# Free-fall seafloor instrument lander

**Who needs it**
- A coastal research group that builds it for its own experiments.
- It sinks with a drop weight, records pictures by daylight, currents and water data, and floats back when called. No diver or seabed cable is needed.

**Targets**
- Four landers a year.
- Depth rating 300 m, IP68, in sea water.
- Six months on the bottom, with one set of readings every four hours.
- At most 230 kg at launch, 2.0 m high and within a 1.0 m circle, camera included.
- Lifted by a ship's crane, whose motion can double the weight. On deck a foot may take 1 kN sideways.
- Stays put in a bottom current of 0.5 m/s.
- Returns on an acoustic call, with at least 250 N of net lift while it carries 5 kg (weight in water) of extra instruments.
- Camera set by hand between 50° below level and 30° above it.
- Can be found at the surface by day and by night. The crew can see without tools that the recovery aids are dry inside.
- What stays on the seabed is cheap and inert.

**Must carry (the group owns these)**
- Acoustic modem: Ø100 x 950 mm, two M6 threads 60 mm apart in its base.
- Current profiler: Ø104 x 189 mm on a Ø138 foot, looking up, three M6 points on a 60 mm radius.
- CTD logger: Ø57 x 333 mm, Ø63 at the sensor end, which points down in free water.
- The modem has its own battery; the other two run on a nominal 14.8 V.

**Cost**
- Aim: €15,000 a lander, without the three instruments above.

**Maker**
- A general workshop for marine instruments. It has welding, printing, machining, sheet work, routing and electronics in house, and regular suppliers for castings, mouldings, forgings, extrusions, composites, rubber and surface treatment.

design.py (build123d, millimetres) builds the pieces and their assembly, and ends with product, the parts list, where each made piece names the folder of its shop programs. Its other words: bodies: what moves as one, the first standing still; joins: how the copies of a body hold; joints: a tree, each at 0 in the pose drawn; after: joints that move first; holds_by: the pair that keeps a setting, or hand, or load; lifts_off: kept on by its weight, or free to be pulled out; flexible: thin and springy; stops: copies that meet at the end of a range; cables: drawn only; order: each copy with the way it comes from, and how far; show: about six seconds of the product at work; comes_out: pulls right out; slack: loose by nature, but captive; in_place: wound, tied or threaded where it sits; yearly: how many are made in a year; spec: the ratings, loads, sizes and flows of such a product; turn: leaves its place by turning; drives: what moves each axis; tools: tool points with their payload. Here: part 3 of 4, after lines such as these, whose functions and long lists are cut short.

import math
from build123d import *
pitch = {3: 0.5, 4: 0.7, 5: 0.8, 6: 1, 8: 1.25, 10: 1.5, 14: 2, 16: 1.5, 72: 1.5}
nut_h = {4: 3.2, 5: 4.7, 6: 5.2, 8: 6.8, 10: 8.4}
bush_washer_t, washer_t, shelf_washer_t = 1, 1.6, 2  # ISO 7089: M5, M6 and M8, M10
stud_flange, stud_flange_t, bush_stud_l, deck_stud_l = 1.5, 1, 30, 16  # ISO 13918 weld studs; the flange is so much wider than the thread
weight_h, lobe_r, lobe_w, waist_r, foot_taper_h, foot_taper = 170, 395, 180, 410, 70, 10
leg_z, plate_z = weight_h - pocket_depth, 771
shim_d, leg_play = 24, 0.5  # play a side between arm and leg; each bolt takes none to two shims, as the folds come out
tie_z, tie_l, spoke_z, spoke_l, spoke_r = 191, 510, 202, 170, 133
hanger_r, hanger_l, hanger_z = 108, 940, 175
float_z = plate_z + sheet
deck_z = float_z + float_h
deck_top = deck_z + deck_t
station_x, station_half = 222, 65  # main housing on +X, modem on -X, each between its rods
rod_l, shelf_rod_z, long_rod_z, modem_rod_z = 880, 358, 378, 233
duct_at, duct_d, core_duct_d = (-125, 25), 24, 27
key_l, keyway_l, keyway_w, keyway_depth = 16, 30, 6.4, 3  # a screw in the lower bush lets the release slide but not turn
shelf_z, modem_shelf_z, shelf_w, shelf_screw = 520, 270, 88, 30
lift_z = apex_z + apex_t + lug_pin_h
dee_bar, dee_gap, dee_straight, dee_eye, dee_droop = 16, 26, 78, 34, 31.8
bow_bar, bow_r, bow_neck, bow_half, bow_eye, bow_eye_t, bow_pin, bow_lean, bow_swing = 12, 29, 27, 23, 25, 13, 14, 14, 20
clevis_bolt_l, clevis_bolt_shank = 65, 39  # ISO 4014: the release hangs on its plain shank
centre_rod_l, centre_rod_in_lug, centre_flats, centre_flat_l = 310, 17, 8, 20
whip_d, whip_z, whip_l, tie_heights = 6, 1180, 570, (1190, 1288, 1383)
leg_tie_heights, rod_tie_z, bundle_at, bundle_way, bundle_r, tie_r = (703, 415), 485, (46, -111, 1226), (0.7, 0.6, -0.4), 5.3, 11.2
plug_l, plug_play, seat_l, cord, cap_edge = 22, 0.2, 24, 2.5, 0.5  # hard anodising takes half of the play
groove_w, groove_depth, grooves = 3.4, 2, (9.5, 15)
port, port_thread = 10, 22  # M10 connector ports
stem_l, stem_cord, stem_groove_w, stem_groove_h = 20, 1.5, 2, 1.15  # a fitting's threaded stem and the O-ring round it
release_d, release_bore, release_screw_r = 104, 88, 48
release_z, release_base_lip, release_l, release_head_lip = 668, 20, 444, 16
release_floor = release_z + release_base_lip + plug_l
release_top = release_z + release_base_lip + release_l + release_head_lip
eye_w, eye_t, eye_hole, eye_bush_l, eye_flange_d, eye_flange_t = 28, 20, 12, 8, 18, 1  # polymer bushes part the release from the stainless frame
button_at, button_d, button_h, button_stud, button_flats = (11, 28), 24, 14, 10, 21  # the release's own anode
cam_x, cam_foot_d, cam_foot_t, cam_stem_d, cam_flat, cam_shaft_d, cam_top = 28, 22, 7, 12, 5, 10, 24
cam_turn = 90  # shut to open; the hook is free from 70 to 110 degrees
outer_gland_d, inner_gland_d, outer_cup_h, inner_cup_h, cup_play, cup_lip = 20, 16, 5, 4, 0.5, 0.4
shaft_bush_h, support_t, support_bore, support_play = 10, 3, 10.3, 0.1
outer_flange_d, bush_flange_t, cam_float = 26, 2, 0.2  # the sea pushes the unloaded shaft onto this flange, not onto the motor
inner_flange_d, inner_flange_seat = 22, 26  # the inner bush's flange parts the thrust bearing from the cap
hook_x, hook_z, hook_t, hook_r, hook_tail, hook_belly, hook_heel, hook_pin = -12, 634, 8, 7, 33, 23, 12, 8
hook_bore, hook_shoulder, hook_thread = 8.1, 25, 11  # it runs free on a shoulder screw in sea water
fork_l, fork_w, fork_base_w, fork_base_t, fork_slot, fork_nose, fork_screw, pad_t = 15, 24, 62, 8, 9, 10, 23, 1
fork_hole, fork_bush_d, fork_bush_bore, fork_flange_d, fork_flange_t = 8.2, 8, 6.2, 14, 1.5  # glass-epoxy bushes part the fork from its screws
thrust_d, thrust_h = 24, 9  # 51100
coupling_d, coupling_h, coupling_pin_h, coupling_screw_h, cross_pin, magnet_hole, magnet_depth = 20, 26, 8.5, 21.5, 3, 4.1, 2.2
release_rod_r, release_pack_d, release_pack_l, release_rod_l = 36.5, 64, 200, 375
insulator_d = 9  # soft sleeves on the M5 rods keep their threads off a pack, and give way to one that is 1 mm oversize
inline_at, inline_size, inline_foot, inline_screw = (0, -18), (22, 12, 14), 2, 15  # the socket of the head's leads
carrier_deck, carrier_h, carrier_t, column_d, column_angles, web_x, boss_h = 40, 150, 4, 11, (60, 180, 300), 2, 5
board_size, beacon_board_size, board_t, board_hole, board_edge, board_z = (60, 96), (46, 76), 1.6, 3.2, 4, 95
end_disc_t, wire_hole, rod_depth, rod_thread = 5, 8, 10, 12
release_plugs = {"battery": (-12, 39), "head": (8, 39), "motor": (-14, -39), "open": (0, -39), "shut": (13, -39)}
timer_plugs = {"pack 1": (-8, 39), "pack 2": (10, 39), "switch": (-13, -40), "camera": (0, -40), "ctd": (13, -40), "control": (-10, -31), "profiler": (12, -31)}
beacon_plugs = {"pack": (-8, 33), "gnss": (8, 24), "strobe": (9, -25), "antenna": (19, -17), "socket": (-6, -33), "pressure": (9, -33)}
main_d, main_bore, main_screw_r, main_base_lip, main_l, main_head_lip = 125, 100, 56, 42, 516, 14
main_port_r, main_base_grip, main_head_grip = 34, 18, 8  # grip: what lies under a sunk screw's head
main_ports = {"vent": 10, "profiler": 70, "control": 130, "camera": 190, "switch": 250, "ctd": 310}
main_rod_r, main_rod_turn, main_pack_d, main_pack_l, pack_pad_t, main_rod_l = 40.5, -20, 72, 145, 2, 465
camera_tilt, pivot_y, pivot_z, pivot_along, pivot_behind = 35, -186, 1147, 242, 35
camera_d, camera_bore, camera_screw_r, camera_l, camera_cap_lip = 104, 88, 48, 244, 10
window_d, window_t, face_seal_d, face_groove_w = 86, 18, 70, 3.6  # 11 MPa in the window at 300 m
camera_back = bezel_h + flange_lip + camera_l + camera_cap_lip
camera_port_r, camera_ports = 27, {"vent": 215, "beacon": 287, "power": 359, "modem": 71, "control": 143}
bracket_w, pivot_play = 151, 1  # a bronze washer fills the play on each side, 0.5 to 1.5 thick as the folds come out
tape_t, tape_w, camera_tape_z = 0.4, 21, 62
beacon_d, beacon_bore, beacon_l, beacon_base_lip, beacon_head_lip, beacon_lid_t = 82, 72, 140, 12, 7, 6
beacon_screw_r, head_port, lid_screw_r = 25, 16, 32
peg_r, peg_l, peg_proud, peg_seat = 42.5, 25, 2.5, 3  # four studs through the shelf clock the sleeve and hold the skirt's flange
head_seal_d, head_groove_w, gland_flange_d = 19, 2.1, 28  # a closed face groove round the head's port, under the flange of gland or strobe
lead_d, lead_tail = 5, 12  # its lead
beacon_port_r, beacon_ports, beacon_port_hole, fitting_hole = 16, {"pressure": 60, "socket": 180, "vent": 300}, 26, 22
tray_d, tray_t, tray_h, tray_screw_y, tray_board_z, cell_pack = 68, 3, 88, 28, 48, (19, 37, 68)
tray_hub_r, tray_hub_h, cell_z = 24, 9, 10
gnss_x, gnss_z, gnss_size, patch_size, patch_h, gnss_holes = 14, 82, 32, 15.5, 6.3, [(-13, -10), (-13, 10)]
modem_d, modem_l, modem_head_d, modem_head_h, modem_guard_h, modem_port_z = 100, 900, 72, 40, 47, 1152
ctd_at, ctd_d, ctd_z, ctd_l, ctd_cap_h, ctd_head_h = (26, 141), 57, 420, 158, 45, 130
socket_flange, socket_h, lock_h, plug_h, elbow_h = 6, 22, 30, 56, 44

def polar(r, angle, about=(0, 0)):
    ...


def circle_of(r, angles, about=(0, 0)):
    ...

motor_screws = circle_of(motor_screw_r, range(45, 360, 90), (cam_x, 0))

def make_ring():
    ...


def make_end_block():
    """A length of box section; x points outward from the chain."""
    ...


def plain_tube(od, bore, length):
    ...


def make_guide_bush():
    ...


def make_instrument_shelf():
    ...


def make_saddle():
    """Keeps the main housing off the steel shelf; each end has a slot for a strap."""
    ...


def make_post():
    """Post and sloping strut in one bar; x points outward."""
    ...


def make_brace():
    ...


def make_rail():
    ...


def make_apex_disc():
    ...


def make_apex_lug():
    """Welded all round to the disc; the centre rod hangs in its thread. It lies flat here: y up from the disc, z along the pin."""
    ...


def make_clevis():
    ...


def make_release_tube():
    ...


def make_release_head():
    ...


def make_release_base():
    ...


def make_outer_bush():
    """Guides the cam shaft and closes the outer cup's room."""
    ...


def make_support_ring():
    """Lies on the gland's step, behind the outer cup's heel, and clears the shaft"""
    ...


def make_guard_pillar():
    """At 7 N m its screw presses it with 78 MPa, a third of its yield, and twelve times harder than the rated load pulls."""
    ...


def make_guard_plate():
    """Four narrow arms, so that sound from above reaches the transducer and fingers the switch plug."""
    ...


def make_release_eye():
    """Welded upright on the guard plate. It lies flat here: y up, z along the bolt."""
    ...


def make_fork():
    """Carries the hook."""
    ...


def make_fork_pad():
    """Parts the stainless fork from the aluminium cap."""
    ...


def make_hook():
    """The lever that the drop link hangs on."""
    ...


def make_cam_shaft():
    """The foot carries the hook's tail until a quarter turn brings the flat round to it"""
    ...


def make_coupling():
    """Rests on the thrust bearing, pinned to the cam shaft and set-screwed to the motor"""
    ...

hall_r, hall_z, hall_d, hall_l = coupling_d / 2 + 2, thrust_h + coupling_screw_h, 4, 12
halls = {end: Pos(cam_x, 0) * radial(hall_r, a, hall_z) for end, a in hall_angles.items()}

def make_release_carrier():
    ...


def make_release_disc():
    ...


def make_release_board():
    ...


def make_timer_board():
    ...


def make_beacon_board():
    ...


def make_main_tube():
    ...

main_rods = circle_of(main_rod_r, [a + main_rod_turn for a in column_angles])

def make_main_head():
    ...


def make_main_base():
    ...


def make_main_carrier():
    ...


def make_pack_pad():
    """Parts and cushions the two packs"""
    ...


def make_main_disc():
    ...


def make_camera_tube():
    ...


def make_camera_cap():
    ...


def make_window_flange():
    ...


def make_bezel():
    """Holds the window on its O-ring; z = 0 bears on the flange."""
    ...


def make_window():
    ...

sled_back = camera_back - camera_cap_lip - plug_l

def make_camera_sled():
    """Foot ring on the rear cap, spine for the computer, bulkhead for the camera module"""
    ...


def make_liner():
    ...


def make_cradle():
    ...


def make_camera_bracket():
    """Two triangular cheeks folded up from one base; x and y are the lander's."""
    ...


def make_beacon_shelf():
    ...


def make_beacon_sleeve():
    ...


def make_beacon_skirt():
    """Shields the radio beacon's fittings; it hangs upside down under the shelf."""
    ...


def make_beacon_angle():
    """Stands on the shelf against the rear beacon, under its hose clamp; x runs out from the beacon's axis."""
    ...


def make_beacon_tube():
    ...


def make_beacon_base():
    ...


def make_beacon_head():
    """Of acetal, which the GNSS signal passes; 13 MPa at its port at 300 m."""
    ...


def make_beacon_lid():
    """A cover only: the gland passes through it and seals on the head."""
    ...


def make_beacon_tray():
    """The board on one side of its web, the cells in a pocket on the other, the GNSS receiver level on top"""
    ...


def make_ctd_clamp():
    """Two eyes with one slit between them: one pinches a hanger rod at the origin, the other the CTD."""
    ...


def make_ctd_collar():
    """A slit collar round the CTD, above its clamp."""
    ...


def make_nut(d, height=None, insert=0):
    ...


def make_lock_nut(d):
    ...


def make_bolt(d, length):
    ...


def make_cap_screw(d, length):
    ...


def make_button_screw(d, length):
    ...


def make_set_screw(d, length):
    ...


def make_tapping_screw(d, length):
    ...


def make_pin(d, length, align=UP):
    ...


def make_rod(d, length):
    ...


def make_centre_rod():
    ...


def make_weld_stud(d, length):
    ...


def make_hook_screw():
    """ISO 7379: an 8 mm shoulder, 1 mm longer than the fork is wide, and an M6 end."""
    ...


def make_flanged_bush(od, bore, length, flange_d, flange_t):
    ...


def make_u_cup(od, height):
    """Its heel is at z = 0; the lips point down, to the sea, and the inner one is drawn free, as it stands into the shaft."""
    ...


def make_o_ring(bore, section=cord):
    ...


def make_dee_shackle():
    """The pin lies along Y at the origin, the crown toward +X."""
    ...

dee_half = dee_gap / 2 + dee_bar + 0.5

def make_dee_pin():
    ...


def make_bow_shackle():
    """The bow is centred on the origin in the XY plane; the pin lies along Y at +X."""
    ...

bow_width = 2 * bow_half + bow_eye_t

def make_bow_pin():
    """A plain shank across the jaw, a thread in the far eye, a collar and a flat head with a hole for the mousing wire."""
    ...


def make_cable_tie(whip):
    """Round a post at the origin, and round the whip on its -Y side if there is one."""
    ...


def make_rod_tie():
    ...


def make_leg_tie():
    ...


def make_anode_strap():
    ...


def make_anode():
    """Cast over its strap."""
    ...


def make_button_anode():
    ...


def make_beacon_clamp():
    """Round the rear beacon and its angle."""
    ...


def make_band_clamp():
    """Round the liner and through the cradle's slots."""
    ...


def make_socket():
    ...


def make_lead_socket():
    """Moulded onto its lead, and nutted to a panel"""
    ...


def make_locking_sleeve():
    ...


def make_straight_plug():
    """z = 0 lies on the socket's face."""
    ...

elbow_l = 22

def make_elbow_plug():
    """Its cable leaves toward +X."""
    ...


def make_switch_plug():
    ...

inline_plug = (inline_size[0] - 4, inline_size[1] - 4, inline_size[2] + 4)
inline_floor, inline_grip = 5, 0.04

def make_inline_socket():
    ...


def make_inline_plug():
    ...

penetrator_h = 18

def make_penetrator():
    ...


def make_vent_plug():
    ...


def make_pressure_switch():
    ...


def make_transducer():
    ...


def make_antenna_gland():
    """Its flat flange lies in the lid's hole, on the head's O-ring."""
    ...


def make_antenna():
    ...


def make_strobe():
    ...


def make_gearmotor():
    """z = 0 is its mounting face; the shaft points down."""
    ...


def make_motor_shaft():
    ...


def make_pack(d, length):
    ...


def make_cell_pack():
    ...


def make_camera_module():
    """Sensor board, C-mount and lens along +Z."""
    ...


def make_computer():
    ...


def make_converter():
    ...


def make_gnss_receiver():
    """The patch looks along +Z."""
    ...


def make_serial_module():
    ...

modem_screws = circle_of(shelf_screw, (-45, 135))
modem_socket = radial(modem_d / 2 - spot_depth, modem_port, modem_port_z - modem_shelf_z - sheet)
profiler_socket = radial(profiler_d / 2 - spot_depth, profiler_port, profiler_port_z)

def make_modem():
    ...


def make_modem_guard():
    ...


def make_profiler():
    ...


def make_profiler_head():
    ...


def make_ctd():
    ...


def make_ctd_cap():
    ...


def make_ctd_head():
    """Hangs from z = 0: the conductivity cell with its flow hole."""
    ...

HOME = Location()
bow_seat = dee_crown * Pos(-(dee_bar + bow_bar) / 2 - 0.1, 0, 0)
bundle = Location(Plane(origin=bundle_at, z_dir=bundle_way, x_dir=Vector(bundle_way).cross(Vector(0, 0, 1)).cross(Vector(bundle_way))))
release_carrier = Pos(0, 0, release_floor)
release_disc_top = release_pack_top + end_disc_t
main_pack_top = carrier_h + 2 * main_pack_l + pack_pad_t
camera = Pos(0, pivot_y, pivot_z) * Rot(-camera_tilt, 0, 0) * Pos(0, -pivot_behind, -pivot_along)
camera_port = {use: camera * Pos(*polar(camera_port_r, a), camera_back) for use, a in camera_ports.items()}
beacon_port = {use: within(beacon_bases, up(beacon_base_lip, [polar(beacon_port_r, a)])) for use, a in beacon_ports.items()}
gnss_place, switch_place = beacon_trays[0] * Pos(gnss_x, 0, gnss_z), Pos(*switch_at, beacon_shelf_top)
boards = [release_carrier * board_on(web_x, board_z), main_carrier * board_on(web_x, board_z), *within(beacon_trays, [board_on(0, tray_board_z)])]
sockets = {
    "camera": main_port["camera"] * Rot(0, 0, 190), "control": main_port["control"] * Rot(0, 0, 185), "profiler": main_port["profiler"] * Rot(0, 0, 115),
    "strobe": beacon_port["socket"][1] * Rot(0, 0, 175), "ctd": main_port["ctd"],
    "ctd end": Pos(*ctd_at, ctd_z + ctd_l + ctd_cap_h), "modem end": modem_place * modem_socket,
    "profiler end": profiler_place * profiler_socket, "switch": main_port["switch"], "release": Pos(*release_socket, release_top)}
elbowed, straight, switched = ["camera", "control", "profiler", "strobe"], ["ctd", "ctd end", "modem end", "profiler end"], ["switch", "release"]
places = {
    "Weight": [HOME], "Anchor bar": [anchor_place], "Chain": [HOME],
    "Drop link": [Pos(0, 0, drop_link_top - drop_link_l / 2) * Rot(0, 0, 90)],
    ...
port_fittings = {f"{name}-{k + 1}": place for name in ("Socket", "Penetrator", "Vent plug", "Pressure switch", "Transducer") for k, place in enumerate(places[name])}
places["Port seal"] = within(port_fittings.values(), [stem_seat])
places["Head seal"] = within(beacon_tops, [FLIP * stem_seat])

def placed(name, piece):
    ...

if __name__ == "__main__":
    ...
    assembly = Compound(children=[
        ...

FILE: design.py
        *placed("Tie back nut", make_nut(8)),  # Tie back nut
        *placed("Ring", make_ring()),  # Ring
        *placed("End block", make_end_block()),  # End block
        *placed("Spoke", make_rod(10, spoke_l)),  # Spoke
        *placed("Spoke nut", make_nut(10)),  # Spoke nut
        *placed("Spoke back nut", make_nut(10)),  # Spoke back nut
        *placed("Hanger rod", make_rod(10, hanger_l)),  # Hanger rod
        *placed("Block nut", make_nut(10)),  # Block nut
        *placed("Block floor nut", make_nut(10)),  # Block floor nut
        *placed("Ring nut", make_nut(10, 5)),  # Ring nut
        *placed("Shelf rod", make_rod(10, rod_l)),  # Shelf rod
        *placed("Deck nut", make_nut(10)),  # Deck nut
        *placed("Plate nut", make_nut(10)),  # Plate nut
        *placed("Guide bush", make_guide_bush()),  # Guide bush
        *placed("Key screw", make_cap_screw(6, key_l)),  # Key screw
        *placed("Bush stud", make_weld_stud(5, bush_stud_l)),  # Bush stud
        *placed("Bush washer", plain_tube(10, 5.3, bush_washer_t)),  # Bush washer
        *placed("Bush nut", make_lock_nut(5)),  # Bush nut
        *placed("Deck stud", make_weld_stud(6, deck_stud_l)),  # Deck stud
        *placed("Stud washer", plain_tube(12, 6.4, washer_t)),  # Stud washer
        *placed("Stud nut", make_lock_nut(6)),  # Stud nut
        *placed("Instrument shelf", make_instrument_shelf()),  # Instrument shelf
        *placed("Shelf nut", make_nut(10)),  # Shelf nut
        *placed("Shelf under nut", make_nut(10)),  # Shelf under nut
        *placed("Saddle", make_saddle()),  # Saddle
        *placed("Shelf screw", make_cap_screw(6, 20)),  # Shelf screw
        *placed("Anode strap", make_anode_strap()),  # Anode strap
        *placed("Anode", make_anode()),  # Anode
        *placed("Anode bolt", make_bolt(8, 20)),  # Anode bolt
        *placed("Anode nut", make_lock_nut(8)),  # Anode nut
        *placed("Post", make_post()),  # Post
        *placed("Brace", make_brace()),  # Brace
        *placed("Rail", make_rail()),  # Rail
        *placed("Apex disc", make_apex_disc()),  # Apex disc
        *placed("Apex lug", make_apex_lug()),  # Apex lug
        *placed("Centre rod", make_centre_rod()),  # Centre rod
        *placed("Centre nut", make_nut(10)),  # Centre nut
        *placed("Centre washer", plain_tube(20, 10.5, shelf_washer_t)),  # Centre washer
        *placed("Left-hand nut", make_nut(10)),  # Left-hand nut
        *placed("Clevis", make_clevis()),  # Clevis
        *placed("Clevis bolt", make_bolt(10, clevis_bolt_l)),  # Clevis bolt
        *placed("Clevis nut", make_lock_nut(10)),  # Clevis nut
        *placed("Dee shackle", make_dee_shackle()),  # Dee shackle
        *placed("Dee pin", make_dee_pin()),  # Dee pin
        *placed("Bow shackle", make_bow_shackle()),  # Bow shackle
        *placed("Bow pin", make_bow_pin()),  # Bow pin
        *placed("Whip", make_pin(whip_d, whip_l)),  # Whip
        *placed("Whip tie", make_cable_tie(True)),  # Whip tie
        *placed("Lanyard tie", make_cable_tie(False)),  # Lanyard tie
        *placed("Leg tie", make_leg_tie()),  # Leg tie
        *placed("Rod tie", make_rod_tie()),  # Rod tie
        *placed("Release base", make_release_base()),  # Release base
        *placed("Release tube", make_release_tube()),  # Release tube
        *placed("Release head", make_release_head()),  # Release head
        *placed("Release seal", make_o_ring(release_bore - 2 * groove_depth)),  # Release seal
        *placed("Release base screw", make_cap_screw(4, 30)),  # Release base screw
        *placed("Release head screw", make_cap_screw(4, 25)),  # Release head screw
        *placed("Transducer", make_transducer()),  # Transducer
        *placed("Guard pillar", make_guard_pillar()),  # Guard pillar
        *placed("Guard plate", make_guard_plate()),  # Guard plate
        *placed("Guard screw", make_cap_screw(6, 75)),  # Guard screw
        *placed("Release eye", make_release_eye()),  # Release eye
        *placed("Eye bush", make_flanged_bush(eye_hole, 10, eye_bush_l, eye_flange_d, eye_flange_t)),  # Eye bush
        *placed("Button anode", make_button_anode()),  # Button anode
        *placed("Fork pad", make_fork_pad()),  # Fork pad
        *placed("Fork", make_fork()),  # Fork
        *placed("Fork bush", make_flanged_bush(fork_bush_d, fork_bush_bore, fork_base_t + pad_t / 2, fork_flange_d, fork_flange_t)),  # Fork bush
        *placed("Fork washer", plain_tube(12, 6.4, washer_t)),  # Fork washer
        *placed("Fork screw", make_cap_screw(6, 25)),  # Fork screw
        *placed("Hook", make_hook()),  # Hook
        *placed("Hook screw", make_hook_screw()),  # Hook screw
        *placed("Hook nut", make_lock_nut(6)),  # Hook nut
        *placed("Cam shaft", make_cam_shaft()),  # Cam shaft
        *placed("Outer bush", make_outer_bush()),  # Outer bush
        *placed("Inner bush", make_flanged_bush(inner_gland_d, cam_shaft_d, shaft_bush_h, inner_flange_d, bush_flange_t)),  # Inner bush
        *placed("Shaft seal", make_u_cup(inner_gland_d, inner_cup_h)),  # Shaft seal
        *placed("Support ring", make_support_ring()),  # Support ring
        *placed("Outer shaft seal", make_u_cup(outer_gland_d, outer_cup_h)),  # Outer shaft seal
        *placed("Thrust seat", plain_tube(thrust_d, cam_shaft_d + 1, thrust_h - 3)),  # Thrust seat
        *placed("Thrust ring", plain_tube(thrust_d, cam_shaft_d, 3)),  # Thrust ring
        *placed("Coupling", make_coupling()),  # Coupling
        *placed("Coupling pin", plain_tube(cross_pin, cross_pin - 1.2, coupling_d)),  # Coupling pin
        *placed("Coupling screw", make_set_screw(5, 6)),  # Coupling screw
        *placed("Magnet", make_pin(4, 2)),  # Magnet
        *placed("Hall switch", make_pin(hall_d, hall_l)),  # Hall switch
        *placed("Gearmotor", make_gearmotor()),  # Gearmotor
        *placed("Gearmotor shaft", make_motor_shaft()),  # Gearmotor shaft
        *placed("Motor screw", make_cap_screw(3, 8)),  # Motor screw
        *placed("Release carrier", make_release_carrier()),  # Release carrier
        *placed("Release board", make_release_board()),  # Release board
        *placed("Release pack", make_pack(release_pack_d, release_pack_l)),  # Release pack

        *placed("Release disc", make_release_disc()),  # Release disc
        *placed("Release rod", make_rod(5, release_rod_l)),  # Release rod
        *placed("Release insulator", plain_tube(insulator_d, 5, release_pack_l - 0.2)),  # Release insulator
        *placed("Inline socket", make_inline_socket()),  # Inline socket
        *placed("Inline plug", make_inline_plug()),  # Inline plug
        *placed("Inline screw", make_tapping_screw(2.2, 6.5)),  # Inline screw
        *placed("Pack nut", make_lock_nut(5)),  # Pack nut
        *placed("Board screw", make_tapping_screw(2.9, 9.5)),  # Board screw
        *placed("Vent plug", make_vent_plug()),  # Vent plug
        *placed("Main base", make_main_base()),  # Main base
        *placed("Main tube", make_main_tube()),  # Main tube
        *placed("Main head", make_main_head()),  # Main head
        *placed("Main seal", make_o_ring(main_bore - 2 * groove_depth)),  # Main seal
        *placed("Main base screw", make_cap_screw(5, 30)),  # Main base screw
        *placed("Main head screw", make_cap_screw(5, 20)),  # Main head screw
        *placed("Main carrier", make_main_carrier()),  # Main carrier
        *placed("Timer board", make_timer_board()),  # Timer board
        *placed("Main pack", make_pack(main_pack_d, main_pack_l)),  # Main pack
        *placed("Pack pad", make_pack_pad()),  # Pack pad
        *placed("Main disc", make_main_disc()),  # Main disc
        *placed("Main rod", make_rod(5, main_rod_l)),  # Main rod
        *placed("Rod insulator", plain_tube(insulator_d, 5, main_pack_top - carrier_h - 0.2)),  # Rod insulator
        *placed("Port seal", make_o_ring(port, stem_cord)),  # Port seal
        *placed("Head seal", make_o_ring(head_seal_d, stem_cord)),  # Head seal
        *placed("Socket", make_socket()),  # Socket
        *placed("Locking sleeve", make_locking_sleeve()),  # Locking sleeve
        *placed("Elbow plug", make_elbow_plug()),  # Elbow plug
        *placed("Straight plug", make_straight_plug()),  # Straight plug
        *placed("Switch plug", make_switch_plug()),  # Switch plug
        *placed("Camera bracket", make_camera_bracket()),  # Camera bracket
        *placed("Friction washer", plain_tube(shim_d, 8.4, pivot_play)),  # Friction washer
        *placed("Pivot bolt", make_bolt(8, 20)),  # Pivot bolt
        *placed("Pivot washer", plain_tube(16, 8.4, washer_t)),  # Pivot washer
        *placed("Pivot nut", make_lock_nut(8)),  # Pivot nut
        *placed("Cradle", make_cradle()),  # Cradle
        *placed("Band clamp", make_band_clamp()),  # Band clamp
        *placed("Liner", make_liner()),  # Liner
        *placed("Camera tube", make_camera_tube()),  # Camera tube
        *placed("Camera cap", make_camera_cap()),  # Camera cap
        *placed("Window flange", make_window_flange()),  # Window flange
        *placed("Bezel", make_bezel()),  # Bezel
        *placed("Window", make_window()),  # Window
        *placed("Window seal", make_o_ring(face_seal_d)),  # Window seal
        *placed("Camera seal", make_o_ring(camera_bore - 2 * groove_depth)),  # Camera seal
        *placed("Camera tape", plain_tube(camera_d + 2 * tape_t, camera_d, tape_w)),  # Camera tape
        *placed("Bezel screw", make_cap_screw(4, 40)),  # Bezel screw
        *placed("Camera cap screw", make_cap_screw(4, 20)),  # Camera cap screw
        *placed("Penetrator", make_penetrator()),  # Penetrator
        *placed("Camera sled", make_camera_sled()),  # Camera sled
        *placed("Sled screw", make_cap_screw(4, 12)),  # Sled screw
        *placed("Camera module", make_camera_module()),  # Camera module
        *placed("Computer", make_computer()),  # Computer
        *placed("Converter", make_converter()),  # Converter
        *placed("Serial module", make_serial_module()),  # Serial module
        *placed("Module screw", make_tapping_screw(2.2, 6.5)),  # Module screw
        *placed("Beacon shelf", make_beacon_shelf()),  # Beacon shelf
        *placed("Beacon shelf washer", plain_tube(20, 10.5, shelf_washer_t)),  # Beacon shelf washer
        *placed("Beacon shelf nut", make_nut(10)),  # Beacon shelf nut
        *placed("Beacon shelf under nut", make_nut(10)),  # Beacon shelf under nut
        *placed("Beacon sleeve", make_beacon_sleeve()),  # Beacon sleeve
        *placed("Beacon skirt", make_beacon_skirt()),  # Beacon skirt
        *placed("Sleeve peg", make_set_screw(4, peg_l)),  # Sleeve peg
        *placed("Skirt nut", make_nut(4)),  # Skirt nut
        *placed("Edge screw", make_button_screw(3, 10)),  # Edge screw
        *placed("Sleeve screw", make_cap_screw(4, 30)),  # Sleeve screw
        *placed("Beacon screw", make_cap_screw(4, 20)),  # Beacon screw
        *placed("Beacon base", make_beacon_base()),  # Beacon base
        *placed("Beacon tube", make_beacon_tube()),  # Beacon tube
        *placed("Beacon head", make_beacon_head()),  # Beacon head
        *placed("Beacon seal", make_o_ring(beacon_bore - 2 * groove_depth)),  # Beacon seal
        *placed("Beacon pin", make_set_screw(4, 10)),  # Beacon pin
        *placed("Beacon tray", make_beacon_tray()),  # Beacon tray
        *placed("Tray screw", make_cap_screw(4, 10)),  # Tray screw
        *placed("Beacon board", make_beacon_board()),  # Beacon board
        *placed("Beacon pack", make_cell_pack()),  # Beacon pack
        *placed("Pressure switch", make_pressure_switch()),  # Pressure switch
        *placed("GNSS receiver", make_gnss_receiver()),  # GNSS receiver
        *placed("GNSS screw", make_tapping_screw(2.2, 6.5)),  # GNSS screw
        *placed("Lead socket", make_lead_socket()),  # Lead socket
        *placed("Socket washer", plain_tube(20, 10.5, shelf_washer_t)),  # Socket washer
        *placed("Socket nut", make_nut(10, 5)),  # Socket nut
        *placed("Beacon lid", make_beacon_lid()),  # Beacon lid
        *placed("Lid screw", make_button_screw(3, 12)),  # Lid screw
        *placed("Antenna gland", make_antenna_gland()),  # Antenna gland
        *placed("Antenna", make_antenna()),  # Antenna
        *placed("Strobe", make_strobe()),  # Strobe
        *placed("Beacon angle", make_beacon_angle()),  # Beacon angle
        *placed("Angle bolt", make_bolt(8, 35)),  # Angle bolt
        *placed("Angle washer", plain_tube(16, 8.4, washer_t)),  # Angle washer
        *placed("Angle nut", make_lock_nut(8)),  # Angle nut
        *placed("Beacon clamp", make_beacon_clamp()),  # Beacon clamp
        *placed("Beacon tape", plain_tube(beacon_d + 2 * tape_t, beacon_d, tape_w)),  # Beacon tape
        *placed("Modem", make_modem()),  # Modem
        *placed("Modem guard", make_modem_guard()),  # Modem guard
        *placed("Profiler", make_profiler()),  # Profiler
        *placed("Profiler head", make_profiler_head()),  # Profiler head
        *placed("CTD", make_ctd()),  # CTD
        *placed("CTD cap", make_ctd_cap()),  # CTD cap
        *placed("CTD head", make_ctd_head()),  # CTD head
        *placed("CTD clamp", make_ctd_clamp()),  # CTD clamp
        *placed("Clamp screw", make_cap_screw(5, 30)),  # Clamp screw
        *placed("Clamp nut", make_lock_nut(5)),  # Clamp nut
        *placed("CTD collar", make_ctd_collar()),  # CTD collar
        *placed("Collar screw", make_cap_screw(5, 25)),  # Collar screw
    ])


# ---------------------------------------------------------------- the product
def copies(name, *numbers):
    return [f"{name}-{n}" for n in numbers or range(1, len(places[name]) + 1)]


def every(*names):
    return [copy for name in names for copy in copies(name)]


def point(place, x=0, y=0, z=0):
    return [round(v, 2) for v in (place * Pos(x, y, z)).position]


def heading(place, x=0, y=0, z=1):
    return [round(v, 5) + 0.0 for v in ((place * Pos(x, y, z)).position - place.position).normalized()]


def put(what, way=None, travel=0):
    return {"put": what, "from": list(way), "travel": travel} if way else {"put": what}


def fit(name, travel, *numbers):
    """Steps that bring copies in from their own +z (from -z, if travel is negative); those that come the same way share a step."""
    ways = {}
    for copy in copies(name, *numbers):
        ways.setdefault(tuple(heading(places[name][int(copy.rpartition("-")[2]) - 1], z=travel)), []).append(copy)
    return [put(some, way, abs(travel)) for way, some in ways.items()]


def seals_under(fittings):
    return [list(port_fittings).index(copy) + 1 for copy in fittings]


def screw_in(name, travel, *numbers):
    """Port fittings, each after its O-ring."""
    return [*fit("Port seal", 5, *seals_under(copies(name, *numbers))), *fit(name, travel, *numbers)]


def via(what, place, *moves):
    """A step of several moves, given in the frame of place, from where the copies sit outward."""
    return {"put": what, "path": [[round(v, 3) for v in (place * Pos(*move)).position - place.position] for move in moves]}


def group(name, *steps):
    return {"group": name, "steps": list(steps)}


def span(first, count):
    return range(first, first + count)


def board_steps(board, k):
    return [via([board], boards[k], (0, 0, 2), (80, 0, 0)), *fit("Board screw", 12, *span(4 * k + 1, 4))]


def beacon_group(name, k, port_steps, tray_steps, head_steps):
    """Each cap gets its fittings before any lead is plugged in. The head's coiled lead hangs through the tube, which is held beside the board to plug it."""
    n = k + 1
    return group(
        name, put(copies("Beacon base", n)), put(copies("Beacon seal", 4 * k + 2), ABOVE, 15), put(copies("Beacon seal", 4 * k + 1), ABOVE, 20),
        *screw_in("Vent plug", 25, n + 3), *port_steps, *screw_in("Pressure switch", 25, n),
        put(copies("Beacon tray", n), ABOVE, 10), *fit("Tray screw", 100, *span(2 * k + 1, 2)), put(copies("Beacon pack", n), ABOVE, 80), *board_steps(f"Beacon board-{n}", k + 2), *tray_steps,
        group(name + " top", put(copies("Beacon head", n)), put(copies("Beacon seal", 4 * k + 4), BELOW, 15), put(copies("Beacon seal", 4 * k + 3), BELOW, 20), *fit("Head seal", -5, n), *head_steps,
              put(copies("Beacon tube", n), BELOW, 30), *fit("Beacon pin", 15, *span(6 * k + 4, 3))),
        put(["@" + name + " top"], ABOVE, 120), *fit("Beacon pin", 15, *span(6 * k + 1, 3)))


def plugged(use):
    n = (elbowed + straight).index(use) + 1
    return [*fit("Locking sleeve", 18, n), *(fit("Elbow plug", 10, n) if use in elbowed else fit("Straight plug", 10, n - len(elbowed)))]


def socket(use):
    return screw_in("Socket", 25, list(sockets).index(use) + 1)


def cable(d, finish, start, points, end, bodies=("frame", "frame"), frame=HOME):
    """A cable from one (point, way) to another, through points, all given in frame."""
    spots = [Vector(*p) for p in (start[0], *points, end[0])]
    ways = [start[1], *((b - a).normalized() + (c - b).normalized() for a, b, c in zip(spots, spots[1:], spots[2:])), end[1]]
    return {"d": d, "finish": finish, "through": [[bodies[k > 0], point(frame, *p), heading(frame, *way)] for k, (p, way) in enumerate(zip(spots, ways))]}


def pair(start, points, end, frame, body="frame", apart=(0, 1, 0)):
    """A lead's red and black core, side by side; at its end they lie along y, as the pins of a header do."""
    def aside(p, side, way=apart):
        return [v + side * step for v, step in zip(p, way)]
    return [cable(1.6, finish, (aside(start[0], side), start[1]), [aside(p, side) for p in points], (aside(end[0], side, (0, 1, 0)), end[1]), (body, body), frame)
            for side, finish in ((1, "red plastic"), (-1, "black plastic"))]


def coil(r, start, low, high, turns, about=(0, 0)):
    """The points of a service loop, from its lower end up."""
    count = round(4 * turns)
    return [(*polar(r, start + 90 * k, about), low + (high - low) * k / count) for k in range(count + 1)]


def out_of(place, x=0, y=0, z=0):
    """The point and way of a cable that leaves a plug."""
    return point(place, x, y, z), heading(place, *((1, 0, 0) if x else (0, 0, 1)))


def into(place, x=0, y=0, z=0):
    at, way = out_of(place, x, y, z)
    return at, [-v for v in way]


def plug_end(use):
    return into(sockets[use], elbow_l, 0, elbow_h) if use in elbowed else into(sockets[use], z=plug_h)


def header(plug, face_x=web_x, z=board_z):
    """Where a wire meets its header on a board, in the frame of the carrier."""
    return (face_x - boss_h - board_t, -plug[0], z + plug[1]), (1, 0, 0)


def bundled(angle):
    """A cable's way through the tie behind the camera."""
    return [point(bundle, *polar(bundle_r, angle), z) for z in (-8, 8)]


def camera_cable(use, points, end):
    return cable(9, "black rubber", out_of(camera_port[use], z=penetrator_h), points, plug_end(end), ("camera", "frame"))


def camera_wire(start, points, end, d=2):
    return cable(d, "grey plastic", start, points, end, ("camera", "camera"), camera)


def camera_pair(start, points, end):
    return pair(start, points, end, camera, "camera", (1, 0, 0))


def camera_tail(use, points, end, lead=camera_wire):
    x, y = polar(camera_port_r, camera_ports[use])
    return lead(((x, y, camera_back - stem_l), BELOW), [(x, y, sled_back), *points], (end, BELOW))


def main_tail(use):
    """The way from a socket on the main head to its header."""
    x, y = polar(main_port_r, main_rod_turn - main_ports[use])
    (_, to_y, to_z), _ = end = header(timer_plugs[use])
    return ((x, y, stem_l - plug_l - main_head_lip), ABOVE), [(x, y, 2), (-19, to_y * 0.8, carrier_deck - 4), (-19, to_y, to_z - 7)], end


def hall_lead(end):
    side = math.copysign(1, halls[end].position.Y)
    (_, y, z), _ = plug = header(release_plugs[end])
    return cable(1.6, "grey plastic", out_of(halls[end], z=hall_l), [(3, side * 25, hall_z), (-13, side * 16, hall_z + 3), (-18, y, z - 10)], plug, frame=release_carrier)


def head_lead(d, x, r, turns, port_at):
    """From the inline plug through a service loop to a port of the release's head."""
    top, nose = release_disc_top + inline_floor + inline_plug[2], release_l - 2 * plug_l
    start, end = ((inline_at[0] + x, inline_at[1], top), ABOVE), ((*port_at, release_top - stem_l - release_floor), ABOVE)
    return cable(d, "grey plastic", start, [*coil(r, -30, top + 5, nose - 8, turns), (*port_at, nose)], end, frame=release_carrier)


def beacon_wires(tray, radio):
    top, reach, stem = beacon_l - 2 * plug_l, -boss_h - board_t - 9, stem_l - plug_l - beacon_base_lip
    ends = {use: header(plug, 0, tray_board_z) for use, plug in beacon_plugs.items()}
    (sx, sy), (px, py) = [polar(beacon_port_r, -beacon_ports[use]) for use in ("socket", "pressure")]

    def coiled(d, finish, use, start, y, high, rise):
        (x, to_y, z), _ = ends[use]
        points = [*coil(8, start, z + 8, high, 6, (-22, -9)), *rise, (-7, y, top - 3), (0, y, top + 4)]
        return cable(d, finish, ((x, to_y + y, z), (-1, 0, 0)), points, ((0, y, top + plug_l + beacon_head_lip - stem_l), ABOVE), frame=tray)

    # The antenna's coil ends 30 mm under the GNSS patch
    radio_leads = [coiled(1.4, "grey plastic", "antenna", 180, 0, 60, [(-28, -2, 70), (-21, 1, 85)]),
                   cable(2.4, "grey plastic", ((gnss_x, -gnss_size / 2, gnss_z), (0, -1, 0)), [(8, -26, 80), (-3, -28, 77), (-14, -23, 74), (-18, -13, 72)], ends["gnss"], frame=tray)]
    return [*pair(((13, cell_pack[1] / 2, cell_z + cell_pack[2] - 6), (0, 1, 0)), [(8, 26, 73), (-3, 28, 75), (-14, 23, 79), (-19, 13, 81)], ends["pack"], tray, apart=ABOVE),
            *(radio_leads if radio else [coiled(2, "white plastic", "strobe", start, y, top - 14, []) for start, y in ((90, 1), (180, -1))]),
            cable(2.4, "grey plastic", ((sx, sy, stem), ABOVE), [(sx, sy, 2), (reach - 1, 4, 11)], ends["socket"], frame=tray),
            *pair(((px, py, stem), ABOVE), [(px, py, -1), (1, -12, 3.5), (-11, -9, 4), (reach - 1, -9, 10)], ends["pressure"], tray)]


def made(folder, material, finish, *threads):
    return {"folder": folder, "material": material, "finish": finish} | ({"threads": list(threads)} if threads else {})


def bought(name, finish, grams, *threads, material=None):
    return {"bought": name, "finish": finish, "grams": grams} | ({"threads": list(threads)} if threads else {}) | ({"material": material} if material else {})


def a4(name):
    return {"bought": name, "material": STAINLESS, "finish": "stainless steel"}


def nitrile(name):
    return {"bought": name, "material": "rubber NBR", "finish": "black rubber"}


def thread(male, d, start, end, frame=HOME):
    return {"male": male, "d": d, "pitch": pitch[d], "from": point(frame, z=start), "to": point(frame, z=end)}


ABOVE, BELOW = (0, 0, 1), (0, 0, -1)
STAINLESS, ALUMINIUM, BRONZE, ACETAL = "stainless steel 316", "aluminium 6061-T6", "phosphor bronze", "acetal (POM)"
STEM = thread(True, port, 0, -stem_l)
SINKER = "precast heavy concrete sinker 95 kg with cast-in bar, 8 mm chain and drop link"
GEARMOTOR = "geared DC motor 28 mm 12 V 720:1, 3 rpm, 3 N m, 0.9 A stall"
release_way, main_way = polar(release_bore / 2 - 7, 240), polar(main_bore / 2 - 7, 240)
camera_axis, camera_facing = heading(camera), heading(camera, z=-1)
camera_pieces = ["Cradle", "Band clamp", "Liner", "Camera tube", "Camera cap", "Window flange", "Bezel", "Window", "Window seal", "Camera seal", "Camera tape", "Bezel screw",
                 "Camera cap screw", "Camera sled", "Sled screw", "Camera module", "Computer", "Converter", "Serial module", "Module screw"]
camera_fittings = [*copies("Penetrator", 1, 2, 3, 4), "Vent plug-3"]
bodies = {
    "weight": every("Weight", "Anchor bar", "Chain", "Drop link"),
    "cam": every("Cam shaft", "Thrust ring", "Coupling", "Coupling pin", "Coupling screw", "Magnet", "Gearmotor shaft"),
    "hook": ["Hook-1"],
    "camera": every(*camera_pieces) + camera_fittings + copies("Port seal", *seals_under(camera_fittings)),
    "lifting shackle": every("Dee shackle", "Dee pin"),
    "bow shackle": every("Bow shackle", "Bow pin")}
bodies["frame"] = [copy for copy in every(*places) if not any(copy in some for some in bodies.values())]

product = {
    "name": "Seafloor instrument lander",
    "yearly": 4,
    "pieces": {
        "Weight": bought(SINKER, "#c9c7c2 paint", 95000, material="concrete"),
        "Anchor bar": bought(SINKER, "zinc steel", 110),
        "Chain": bought(SINKER, "zinc steel", 680),
        "Drop link": bought(SINKER, "zinc steel", 67),
        "Lower plate": made("lower_plate", STAINLESS, "stainless steel"),
        "Float": made("float", "foam", "#e2a400 paint"),
        "Deck": made("deck", STAINLESS, "stainless steel"),
        "Rod sleeve": made("rod_sleeve", STAINLESS, "stainless steel"),
        "Grommet": bought("split rubber grommet for a 24 mm hole", "black rubber", 4, material="rubber EPDM"),
        "Leg": made("leg", STAINLESS, "stainless steel"),
        "Leg arm": made("leg_arm", STAINLESS, "stainless steel"),
        "Foot plate": made("foot_plate", STAINLESS, "stainless steel"),
        "Leg shim": bought(f"shim washer 8.4 x {shim_d} x {leg_play}", "stainless steel", 2, material=STAINLESS),
        "Leg bolt": a4("ISO4017 M8x20"),
        "Leg washer": a4("ISO7089 M8"),
        "Leg nut": a4("ISO7040 M8"),
        "Tie rod": a4(f"ROD M8x{tie_l}"),
        "Tie nut": a4("ISO4032 M8"),
        "Tie back nut": a4("ISO4032 M8"),
        "Ring": made("ring", STAINLESS, "stainless steel"),
        "End block": made("end_block", STAINLESS, "stainless steel"),
        "Spoke": a4(f"ROD M10x{spoke_l}"),
        "Spoke nut": a4("ISO4032 M10"),
        "Spoke back nut": a4("ISO4032 M10"),
        "Hanger rod": a4(f"ROD M10x{hanger_l}"),
        "Block nut": a4("ISO4032 M10"),
        "Block floor nut": a4("ISO4032 M10"),
        "Ring nut": a4("ISO4035 M10"),
        "Shelf rod": a4(f"ROD M10x{rod_l}"),
        "Deck nut": a4("ISO4032 M10"),
        "Plate nut": a4("ISO4032 M10"),
        "Guide bush": made("guide_bush", ACETAL, "#23261f plastic"),
        "Key screw": bought(f"nylon socket screw M6 x {key_l}", "black plastic", 1, thread(True, 6, 0, -key_l), material="PA6"),
        "Bush stud": bought(f"weld stud ISO 13918 PT M5 x {bush_stud_l}", "stainless steel", 4, thread(True, 5, 2, bush_stud_l), material=STAINLESS),
        "Bush washer": a4("ISO7089 M5"),
        "Bush nut": a4("ISO7040 M5"),
        "Deck stud": bought(f"weld stud ISO 13918 PT M6 x {deck_stud_l}", "stainless steel", 3, thread(True, 6, 2, deck_stud_l), material=STAINLESS),
        "Stud washer": a4("ISO7089 M6"),
        "Stud nut": a4("ISO7040 M6"),
        "Instrument shelf": made("instrument_shelf", STAINLESS, "stainless steel"),
        "Shelf nut": a4("ISO4032 M10"),
        "Shelf under nut": a4("ISO4032 M10"),
        "Saddle": made("saddle", ACETAL, "#eef1f4 plastic"),
        "Shelf screw": a4("ISO4762 M6x20"),
        "Anode strap": bought("zinc hull anode 1.3 kg on a steel strap", "#5c4340 paint", 200),
        "Anode": bought("zinc hull anode 1.3 kg on a steel strap", "#9db9d6 paint", 1300, material="zinc"),
        "Anode bolt": a4("ISO4017 M8x20"),
        "Anode nut": a4("ISO7040 M8"),
        "Post": made("post", STAINLESS, "stainless steel"),
        "Brace": made("brace", STAINLESS, "stainless steel"),
        "Rail": made("rail", STAINLESS, "stainless steel"),
        "Apex disc": made("apex_disc", STAINLESS, "stainless steel"),
        "Apex lug": made("apex_lug", STAINLESS, "stainless steel"),
        "Centre rod": bought(f"turnbuckle stud M10 x {centre_rod_l}, right-hand and left-hand thread, {centre_flats} mm spanner flats", "stainless steel", 155,
                             thread(True, 10, 0, (centre_flat_l - centre_rod_l) / 2), thread(True, 10, -(centre_flat_l + centre_rod_l) / 2, -centre_rod_l), material=STAINLESS),
        "Centre nut": a4("ISO4032 M10"),
        "Centre washer": a4("ISO7089 M10"),
        "Left-hand nut": bought("hexagon nut M10, left-hand thread", "stainless steel", 11, thread(False, 10, 0, nut_h[10]), material=STAINLESS),
        "Clevis": made("clevis", STAINLESS, "stainless steel"),
        "Clevis bolt": bought(f"hexagon bolt ISO 4014 M10 x {clevis_bolt_l}", "stainless steel", 51, thread(True, 10, -clevis_bolt_shank, -clevis_bolt_l), material=STAINLESS),
        "Clevis nut": a4("ISO7040 M10"),
        "Dee shackle": bought("long dee shackle 16 mm, 2 t", "stainless steel", 520, thread(False, 16, dee_gap / 2, dee_half, Rot(90, 0, 0)), material=STAINLESS),
        "Dee pin": bought("screw pin of a 16 mm shackle", "stainless steel", 115, thread(True, 16, -dee_half - dee_gap / 2, -2 * dee_half - 3), material=STAINLESS),
        "Bow shackle": bought("screw-pin bow shackle 12 mm, 1 t", "stainless steel", 200, thread(False, bow_pin, bow_width / 2 - bow_eye_t, bow_width / 2, Pos(bow_neck, 0) * Rot(90, 0, 0)), material=STAINLESS),
        "Bow pin": bought("rated 14 mm screw pin of a 1 t shackle", "stainless steel", 95, thread(True, bow_pin, bow_eye_t - bow_width, -bow_width), material=STAINLESS),  # 160 MPa in a 2 g lift
        "Whip": bought("glass-fibre rod 6 mm", "#a9b5a0 plastic", 31),
        "Whip tie": bought("cable tie 7 mm", "black plastic", 2, material="PA6"),
        "Lanyard tie": bought("cable tie 7 mm", "black plastic", 2, material="PA6"),
        "Leg tie": bought("cable tie 5 mm", "black plastic", 2, material="PA6"),
        "Rod tie": bought("cable tie 5 mm", "black plastic", 1, material="PA6"),
        "Release base": made("release_base", ALUMINIUM, "#30362e anodised", *[thread(False, 5, -plug_l, rod_thread - plug_l, Pos(*at)) for at in circle_of(release_rod_r, column_angles)]),
        "Release tube": made("release_tube", ALUMINIUM, "#30362e anodised"),
        "Release head": made("release_head", ALUMINIUM, "#30362e anodised"),
        "Release seal": nitrile(f"ORING {release_bore - 2 * groove_depth}x{cord}"),
        "Release base screw": a4("ISO4762 M4x30"),
        "Release head screw": a4("ISO4762 M4x25"),
        "Transducer": bought("potted acoustic transducer 25 kHz, M10 stem", "black rubber", 110, STEM),
        "Guard pillar": made("guard_pillar", ALUMINIUM, "#30362e anodised"),
        "Guard plate": made("guard_plate", ALUMINIUM, "#30362e anodised"),
        "Guard screw": a4("ISO4762 M6x75"),
        "Release eye": made("release_eye", ALUMINIUM, "#30362e anodised"),
        "Eye bush": bought("flanged polymer bush 10 x 12 x 9", "#3a3d42 plastic", 1, material=ACETAL),
        "Button anode": bought("zinc button anode 24 x 14 on an M6 stud", "zinc steel", 45, thread(True, 6, 0, -button_stud), material="zinc"),  # 30 Ah against about 2 mA: a year and a half
        "Fork pad": made("fork_pad", ACETAL, "#eef1f4 plastic"),
        "Fork": made("fork", STAINLESS, "stainless steel"),
        "Fork bush": bought("flanged glass-epoxy insulating bush for M6, 8 x 8.5", "#b9c48a plastic", 1),
        "Fork washer": a4("ISO7089 M6"),
        "Fork screw": a4("ISO4762 M6x25"),
        "Hook": made("hook", BRONZE, "bronze"),  # stainless would gall on the cam
        "Hook screw": bought("shoulder screw ISO 7379 8 x 25, M6", "stainless steel", 17, thread(True, 6, -hook_shoulder, -hook_shoulder - hook_thread), material=STAINLESS),
        "Hook nut": a4("ISO7040 M6"),
        "Cam shaft": made("cam_shaft", STAINLESS, "stainless steel"),
        "Outer bush": made("outer_bush", ACETAL, "#eef1f4 plastic"),
        "Inner bush": bought("flanged polymer bush 10 x 16 x 12", "#d9d2a8 plastic", 3, material=ACETAL),
        "Shaft seal": bought("U-cup seal 10 x 16 x 4", "black rubber", 1, material="rubber NBR"),
        "Support ring": made("support_ring", ALUMINIUM, "#30362e anodised"),
        "Outer shaft seal": bought("U-cup seal 10 x 20 x 5", "black rubber", 1, material="rubber NBR"),
        "Thrust seat": bought("thrust ball bearing 51100", "steel", 12),
        "Thrust ring": bought("thrust ball bearing 51100", "steel", 8),
        "Coupling": made("coupling", STAINLESS, "stainless steel"),
        "Coupling pin": bought("slotted spring pin ISO 8752 3 x 20", "blackened steel", 1, material="spring steel"),
        "Coupling screw": {"bought": "ISO4026 M5x6"},
        "Magnet": {"bought": "MAGNET 4x2"},
        "Hall switch": bought("micropower unipolar Hall switch 15 mT, 4 mm barrel, 3.3 V 5 uA", "black plastic", 1),
        "Gearmotor": bought(GEARMOTOR, "steel", 240, *[thread(False, 3, 0, 6, Pos(x - cam_x, y)) for x, y in motor_screws]),
        "Gearmotor shaft": bought(GEARMOTOR, "steel", 6),
        "Motor screw": a4("ISO4762 M3x8"),
        "Release carrier": made("release_carrier", "PA12", "#3a3d42 plastic"),
        "Release board": made("release_board", "FR4", "green plastic"),
        "Release pack": bought("alkaline battery pack 12 V 16 Ah with resettable fuse", "#2757a8 plastic", 1150),
        "Release disc": made("release_disc", ACETAL, "#eef1f4 plastic"),
        "Release rod": a4(f"ROD M5x{release_rod_l}"),
        "Release insulator": bought("silicone sleeving 5 x 9", "white rubber", 10, material="silicone"),
        "Inline socket": bought("keyed 8-way socket with mounting feet, 250 V 5 A", "black plastic", 4),
        "Inline plug": bought("keyed 8-way cable plug, 250 V 5 A", "black plastic", 3),
        "Inline screw": a4("TAPPING 2.2x6.5"),
        "Pack nut": a4("ISO7040 M5"),
        "Board screw": a4("TAPPING 2.9x9.5"),
        "Vent plug": bought("vent plug M10 with 0.5 bar relief valve", "black plastic", 9, STEM),
        "Main base": made("main_base", ACETAL, "#eef1f4 plastic"),
        "Main tube": made("main_tube", ACETAL, "#eef1f4 plastic"),
        "Main head": made("main_head", ACETAL, "#eef1f4 plastic", *[thread(False, 5, -plug_l, rod_thread - plug_l, Pos(*at)) for at in main_rods]),
        "Main seal": nitrile(f"ORING {main_bore - 2 * groove_depth}x{cord}"),
        "Main base screw": a4("ISO4762 M5x30"),
        "Main head screw": a4("ISO4762 M5x20"),
        "Main carrier": made("main_carrier", "PA12", "#3a3d42 plastic"),
        "Timer board": made("timer_board", "FR4", "green plastic"),
        "Main pack": bought("lithium-ion battery pack 14.8 V 17.5 Ah with protection and thermistor", "#2757a8 plastic", 1150),
        "Pack pad": made("pack_pad", "rubber EPDM", "black rubber"),
        "Main disc": made("main_disc", ACETAL, "#eef1f4 plastic"),
        "Main rod": a4(f"ROD M5x{main_rod_l}"),
        "Rod insulator": bought("silicone sleeving 5 x 9", "white rubber", 15, material="silicone"),
        "Port seal": nitrile(f"ORING {port}x{stem_cord}"),
        "Head seal": nitrile(f"ORING {head_seal_d}x{stem_cord}"),
        "Socket": bought("wet-mate bulkhead socket M10, up to 8 ways, 300 V 5 A", "stainless steel", 28, STEM, thread(True, 16, socket_flange, socket_h)),
        "Locking sleeve": bought("connector locking sleeve", "#c0282c plastic", 4, thread(False, 16, 0, socket_h - socket_flange), material=ACETAL),
        "Elbow plug": bought("wet-mate right-angle cable plug", "black rubber", 18, material="rubber CR"),
        "Straight plug": bought("wet-mate cable plug", "black rubber", 14, material="rubber CR"),
        "Switch plug": bought("wet-mate shorting plug, the on-off switch, 5 A", "black plastic", 16, thread(False, 16, 0, socket_h - socket_flange)),
        "Camera bracket": made("camera_bracket", STAINLESS, "stainless steel"),
        "Friction washer": bought(f"bronze thrust washer 8.4 x {shim_d} x {pivot_play}", "bronze", 4, material=BRONZE),  # stainless would gall on stainless
        "Pivot bolt": a4("ISO4017 M8x20"),
        "Pivot washer": a4("ISO7089 M8"),
        "Pivot nut": a4("ISO7040 M8"),
        "Cradle": made("cradle", STAINLESS, "stainless steel"),
        "Band clamp": bought("worm-drive hose clamp 110-130, 9 mm band", "stainless steel", 42, material=STAINLESS) | {"flexible": True},
        "Liner": made("liner", "rubber EPDM", "#1a2029 rubber"),
        "Camera tube": made("camera_tube", ALUMINIUM, "#15171c anodised"),
        "Camera cap": made("camera_cap", ALUMINIUM, "#15171c anodised"),
        "Window flange": made("window_flange", ALUMINIUM, "#a8262c anodised"),
        "Bezel": made("bezel", ALUMINIUM, "#a8262c anodised"),
        "Window": made("window", "acrylic", "clear"),
        "Window seal": nitrile(f"ORING {face_seal_d}x{cord}"),
        "Camera seal": nitrile(f"ORING {camera_bore - 2 * groove_depth}x{cord}"),
        "Camera tape": bought("PVC tape, wound", "#1f6fd0 plastic", 3, material="PVC"),
        "Bezel screw": a4("ISO4762 M4x40"),
        "Camera cap screw": a4("ISO4762 M4x20"),
        "Penetrator": bought("cable penetrator M10, potted", "black plastic", 14, STEM),
        "Camera sled": made("camera_sled", "PA12", "#3a3d42 plastic"),
        "Sled screw": a4("ISO4762 M4x12"),
        "Camera module": bought("camera module 12 MP with 6 mm C-mount lens, 3.3 V", "black plastic", 95),
        "Computer": bought("single-board computer 5 V 5 W with 256 GB storage", "green plastic", 50),
        "Converter": bought("DC/DC converter module 14.8 V to 5 V 3 A", "green plastic", 18),
        "Serial module": bought("USB to 4-port RS-232 module, 5 V", "green plastic", 12),
        "Module screw": a4("TAPPING 2.2x6.5"),
        "Beacon shelf": made("beacon_shelf", "PVC", "#8b919b plastic"),
        "Beacon shelf washer": a4("ISO7089 M10"),
        "Beacon shelf nut": a4("ISO4032 M10"),
        "Beacon shelf under nut": a4("ISO4032 M10"),
        "Beacon sleeve": made("beacon_sleeve", "PVC", "#8b919b plastic"),
        "Beacon skirt": made("beacon_skirt", "PVC", "#8b919b plastic"),
        "Sleeve peg": a4(f"ISO4026 M4x{peg_l}"),
        "Skirt nut": a4("ISO4032 M4"),
        "Edge screw": a4("ISO7380 M3x10"),
        "Sleeve screw": a4("ISO4762 M4x30"),
        "Beacon screw": a4("ISO4762 M4x20"),
        "Beacon base": made("beacon_base", ALUMINIUM, "#15171c anodised"),
        "Beacon tube": made("beacon_tube", "acrylic", "clear"),
        "Beacon head": made("beacon_head", ACETAL, "#15171c plastic"),
        "Beacon seal": nitrile(f"ORING {beacon_bore - 2 * groove_depth}x{cord}"),
        "Beacon pin": a4("ISO4026 M4x10"),  # with a nylon patch; liquid thread locker would craze the acrylic
        "Beacon tray": made("beacon_tray", "PA12", "#e8e8e4 plastic"),
        "Tray screw": a4("ISO4762 M4x10"),
        "Beacon board": made("beacon_board", "FR4", "green plastic"),
        "Beacon pack": bought("lithium-ion battery pack 7.2 V 3 Ah with protection and thermistor", "#2757a8 plastic", 100),
        "Pressure switch": bought("pressure switch M10, closes under 1.5 bar", "stainless steel", 45, STEM),
        "GNSS receiver": bought("GNSS receiver module with patch antenna, 32 x 32, 3.3 V 30 mA", "green plastic", 9),
        "GNSS screw": a4("TAPPING 2.2x6.5"),
        "Lead socket": bought("wet-mate panel socket M10 on a moulded lead, 4 ways, 300 V 5 A", "stainless steel", 40, STEM, thread(True, 16, socket_flange, socket_h)),
        "Socket washer": a4("ISO7089 M10"),
        "Socket nut": a4("ISO4035 M10"),
        "Beacon lid": made("beacon_lid", "acrylic", "clear"),
        "Lid screw": a4("ISO7380 M3x12"),
        "Antenna gland": bought("ground-independent whip antenna 868 MHz on a flanged M16 gland", "#d5d9dc plastic", 18, thread(True, head_port, 0, -stem_l)),
        "Antenna": bought("ground-independent whip antenna 868 MHz on a flanged M16 gland", "#2c2f33 plastic", 12),
        "Strobe": bought("potted LED strobe head 7.2 V 1 W, M16 stem", "#dfe2d6 plastic", 70, thread(True, head_port, 0, -stem_l)),
        "Beacon angle": made("beacon_angle", STAINLESS, "stainless steel"),
        "Angle bolt": a4("ISO4017 M8x35"),
        "Angle washer": a4("ISO7089 M8"),
        "Angle nut": a4("ISO7040 M8"),
        "Beacon clamp": bought("worm-drive hose clamp 70-90, 9 mm band", "stainless steel", 30, material=STAINLESS),
        "Beacon tape": bought("PVC tape, wound", "#1f6fd0 plastic", 2, material="PVC"),
        "Modem": bought("acoustic modem 18-34 kHz with battery section, 14.8 V", "#101114 plastic", 9000, *[thread(False, 6, 0, 20, Pos(*at)) for at in modem_screws], thread(False, port, 0, -port_thread, modem_socket), thread(True, modem_head_d, modem_l, modem_l + 8)),
        "Modem guard": bought("acoustic modem 18-34 kHz with battery section, 14.8 V", "stainless steel", 250, thread(False, modem_head_d, 0, 8)),
        "Profiler": bought("acoustic current profiler 1 MHz, 14.8 V 1 W", "#9aa0a6 plastic", 1700, thread(False, port, 0, -port_thread, profiler_socket)),
        "Profiler head": bought("acoustic current profiler 1 MHz, 14.8 V 1 W", "#2b2c2e plastic", 500),
        "CTD": bought("CTD logger, 14.8 V", "white plastic", 550),
        "CTD cap": bought("CTD logger, 14.8 V", "#b3261e plastic", 160, thread(False, port, ctd_cap_h, ctd_cap_h - port_thread)),
        "CTD head": bought("CTD logger, 14.8 V", "black plastic", 420),
        "CTD clamp": made("ctd_clamp", "PA12", "#c42a3c plastic"),
        "Clamp screw": a4("ISO4762 M5x30"),
        "Clamp nut": a4("ISO7040 M5"),
        "CTD collar": made("ctd_collar", "PA12", "#c42a3c plastic"),
        "Collar screw": a4("ISO4762 M5x25"),
    },
    "bodies": bodies,

    # The screws of the caps and the guard and the button anode's stud bond the release: they go into bare threads with zinc paste, and each piece reads under 1 ohm to the anode.
    # Every other screw in metal, and every nut that is neither a lock nut nor jammed, is set with thread locker; the shackles' pins are wired
    "joins": [
        ["Drop link-1", "Chain-1", "linked"],
        # TIG welds
        *[[arm, "Lower plate-1", "weld"] for arm in copies("Leg arm")],
        *[[foot, leg, "weld"] for foot, leg in zip(copies("Foot plate"), copies("Leg"))],
        *[[bar, "Deck-1", "weld"] for bar in every("Post", "Brace")],
        *[[brace, post, "weld"] for brace, post in zip(copies("Brace"), copies("Post"))],
        *[[post, "Apex disc-1", "weld"] for post in copies("Post")],
        *[[f"Rail-{k + 1}", f"Post-{(k + end) % 4 + 1}", "weld"] for k in range(4) for end in (0, 1)],
        ["Apex lug-1", "Apex disc-1", "weld"], ["Release eye-1", "Guard plate-1", "weld"],
        # Capacitor-discharge stud welds
        *[[stud, "Deck-1", "weld"] for stud in copies("Bush stud", 1, 2, 3) + copies("Deck stud")],
        *[[stud, "Lower plate-1", "weld"] for stud in copies("Bush stud", 4, 5, 6)],
        *[[bush, "Release eye-1", "press"] for bush in copies("Eye bush")], ["Inline plug-1", "Inline socket-1", "press"],
        ["Coupling pin-1", "Coupling-1", "press"], ["Coupling pin-1", "Cam shaft-1", "press"],
        *[[part, "Release base-1", "press"] for part in every("Outer bush", "Inner bush", "Shaft seal", "Outer shaft seal")],  # shut in by the cam's shoulder and the thrust bearing
        ["Grommet-1", "Deck-1", "press"], ["Grommet-2", "Lower plate-1", "press"],
        *[[sleeve, "Float-1", "glue"] for sleeve in copies("Rod sleeve")],  # epoxy, which also seals the core's holes
        ["Magnet-1", "Coupling-1", "glue"], *[[hall, "Release carrier-1", "glue"] for hall in copies("Hall switch")],
        *[[pack, tray, "glue"] for pack, tray in zip(copies("Beacon pack"), copies("Beacon tray"))],  # foam tape
        *[[plug, sleeve, "press"] for plug, sleeve in zip(every("Elbow plug", "Straight plug"), copies("Locking sleeve"))],
        ["Band clamp-1", "Liner-1", "clamp"], ["Band clamp-1", "Cradle-1", "clamp"], ["Liner-1", "Camera tube-1", "glue"],
        ["Camera tape-1", "Camera tube-1", "glue"], ["Beacon tape-1", "Beacon tube-1", "glue"], ["Beacon clamp-1", "Beacon tube-2", "clamp"], ["Beacon clamp-1", "Beacon angle-1", "clamp"],
        ["CTD clamp-1", "Hanger rod-3", "clamp"], ["CTD clamp-1", "CTD-1", "clamp"], ["CTD collar-1", "CTD-1", "clamp"],
        *[[tie, held, "tie"] for tie in copies("Whip tie") for held in ("Whip-1", "Post-4")], ["Lanyard tie-1", "Post-1", "tie"],
        ["Leg tie-1", "Leg-2", "tie"], ["Leg tie-2", "Leg-3", "tie"], ["Rod tie-1", "Shelf rod-5", "tie"]],
    "joints": [
        # The chain, not its weight, keeps the lander on; once free it rises all the way to the surface
        {"name": "rise", "type": "slide", "on": "weight", "moves": "frame", "at": [0, 0, weight_h], "axis": [0, 0, 1], "range": [0, 500], "after": {"release": cam_turn, "hook": 90}, "lifts_off": True, "comes_out": True, "holds_by": "load"},
        {"name": "release", "type": "hinge", "on": "frame", "moves": "cam", "at": [cam_x, 0, hook_z], "axis": [0, 0, -1], "range": [0, cam_turn]},
        {"name": "hook", "type": "hinge", "on": "frame", "moves": "hook", "at": [hook_x, 0, hook_z], "axis": [0, 1, 0], "range": [0, 90], "after": {"release": cam_turn}, "holds_by": "load"},
        {"name": "camera tilt", "type": "hinge", "on": "frame", "moves": "camera", "at": [0, pivot_y, pivot_z], "axis": [-1, 0, 0], "range": [0, 90], "holds_by": ["Cradle-1", "Friction washer-1"]},
        {"name": "lifting shackle", "type": "hinge", "on": "frame", "moves": "lifting shackle", "at": [0, 0, lift_z], "axis": [0, -1, 0], "range": [0, 180 + 2 * dee_droop], "slack": True},
        # The two shackles are linked rings, free every way
        {"name": "bow shackle", "type": "hinge", "on": "lifting shackle", "moves": "bow shackle", "at": point(bow_seat), "axis": [0, -1, 0], "slack": True}],
    "stops": [{"joint": "hook", "at": 90, "between": ["Hook-1", "Fork-1"]}],
    # At 1,000 N in the chain the cam carries 390 N at 9 mm from its axis, and needs 1.4 N m greased and 2.4 N m dry. On the seabed the chain has 500 N at most.
    # The load is along the cam's axis, so it needs no brake.
    "drives": [{"joint": "release", "by": ["Gearmotor-1", "Gearmotor shaft-1"], "rated": 3, "peak": 6, "speed": 18, "brake": False}],
    "tools": [{"on": "Instrument shelf-1", "at": [station_x, 0, shelf_z], "payload_kg": 5}],
    # Payload rail: two protected packs, 14.8 V, a diode each, 3 A fuse, through the switch plug to the timer board; pulling that plug stops the payload, and a coin cell keeps the clock.
    #   The same socket takes the charger, through a 3 A fuse and a diode to each pack.
    #   One of the timer's switches feeds the camera's converter (5 V, 3 A: computer, camera module and serial module), the other the profiler and the CTD.
    #   The control cable has eight cores: an RS-232 pair of each sensor, which ends on the serial module, and the computer's link to the timer.
    #   The modem runs on its own battery, and its cable carries RS-232 only, also to the serial module.
    # Release rail: its own 12 V alkaline pack, 2 A fuse, through the switch plug on its head; it draws 0.1 mA while it listens. One DRV8871 bridge drives the gearmotor (0.9 A stall),
    #   another the transducer, which also feeds the tuned receiver; a Hall switch reads each end of the cam. In place of the plug, a deck lead shuts the cam and reads the battery.
    # Beacon rails: a 7.2 V pack and a 1 A fuse each, through a link in a plug whose socket also takes the charger: the strobe's on its base, the radio's on a lead to the shelf's ear.
    #   The strobe takes 7.2 V, the radio 3.3 V, and the GNSS receiver 3.3 V through a five-core lead from the board.
    #   Each wakes by its own pressure switch; the computer can also call the strobe, through an optocoupler.
    "cables": [
        camera_cable("beacon", [(17, -166, 1250), *bundled(0), (88, -98, 1202), (128, -104, 1172), (185, -102, 1148), (242, -88, 1150), (269, -52, 1162), (252, -14, 1171)], "strobe"),
        camera_cable("power", [(33, -149, 1235), *bundled(120), (84, -86, 1194), (108, -62, 1165), (134, -24, 1146)], "camera"),
        camera_cable("control", [(-2, -140, 1231), *bundled(240), (72, -76, 1198), (92, -38, 1167), (132, 10, 1146)], "control"),
        camera_cable("modem", [(14, -120, 1214), (10, -84, 1197), (-28, -76, 1166), (-88, -80, 1153)], "modem end"),
        cable(8, "#1f4fae rubber", out_of(sockets["profiler"], elbow_l, 0, elbow_h), [(202, 94, 1150), (164, 116, 1190), (118, 118, 1245), (60, 100, 1264), (0, 78, 1248), (-32, 70, 1200), (-37, 74, 1152)], plug_end("profiler end")),
        cable(6, "black rubber", out_of(sockets["ctd"], z=plug_h), [(235, -4, 1177), (200, 10, 1176), (160, 24, 1166), (100, 70, 1152), (30, 112, 1146), (-40, 112, 1148), (-92, 80, 1146), (-118, 42, 1132), (*duct_at, deck_top), (*duct_at, deck_z - 40),
                                                                    (*duct_at, float_z + 30), (*duct_at, plate_z - 40), (-120, 48, 570), (-92, 88, 478), (-48, 118, 520), (-28, 132, 620), (-22, 136, 686), (2, 139, 712)], plug_end("ctd end")),
        cable(lead_d, "black rubber", out_of(beacon_port["socket"][0], z=penetrator_h), [(216, -55, 1186), (204, -50, 1172), (184, -38, 1167), (158, -14, 1164), (138, 8, 1163), (124, 25, 1169)],
              (point(switch_place, z=-stem_l - lead_tail), ABOVE)),
        cable(2.5, "black fabric", ((tie_r, 2, 0), (0, 1, 0)), [(*polar(tie_r, a), 0) for a in (60, 120, 180, 240, 300)] + [(tie_r + 2, -3, 0), (tie_r + 12, 0, 0)], ((tie_r + 70, 0, 0), (1, 0, 0)), frame=bundle),
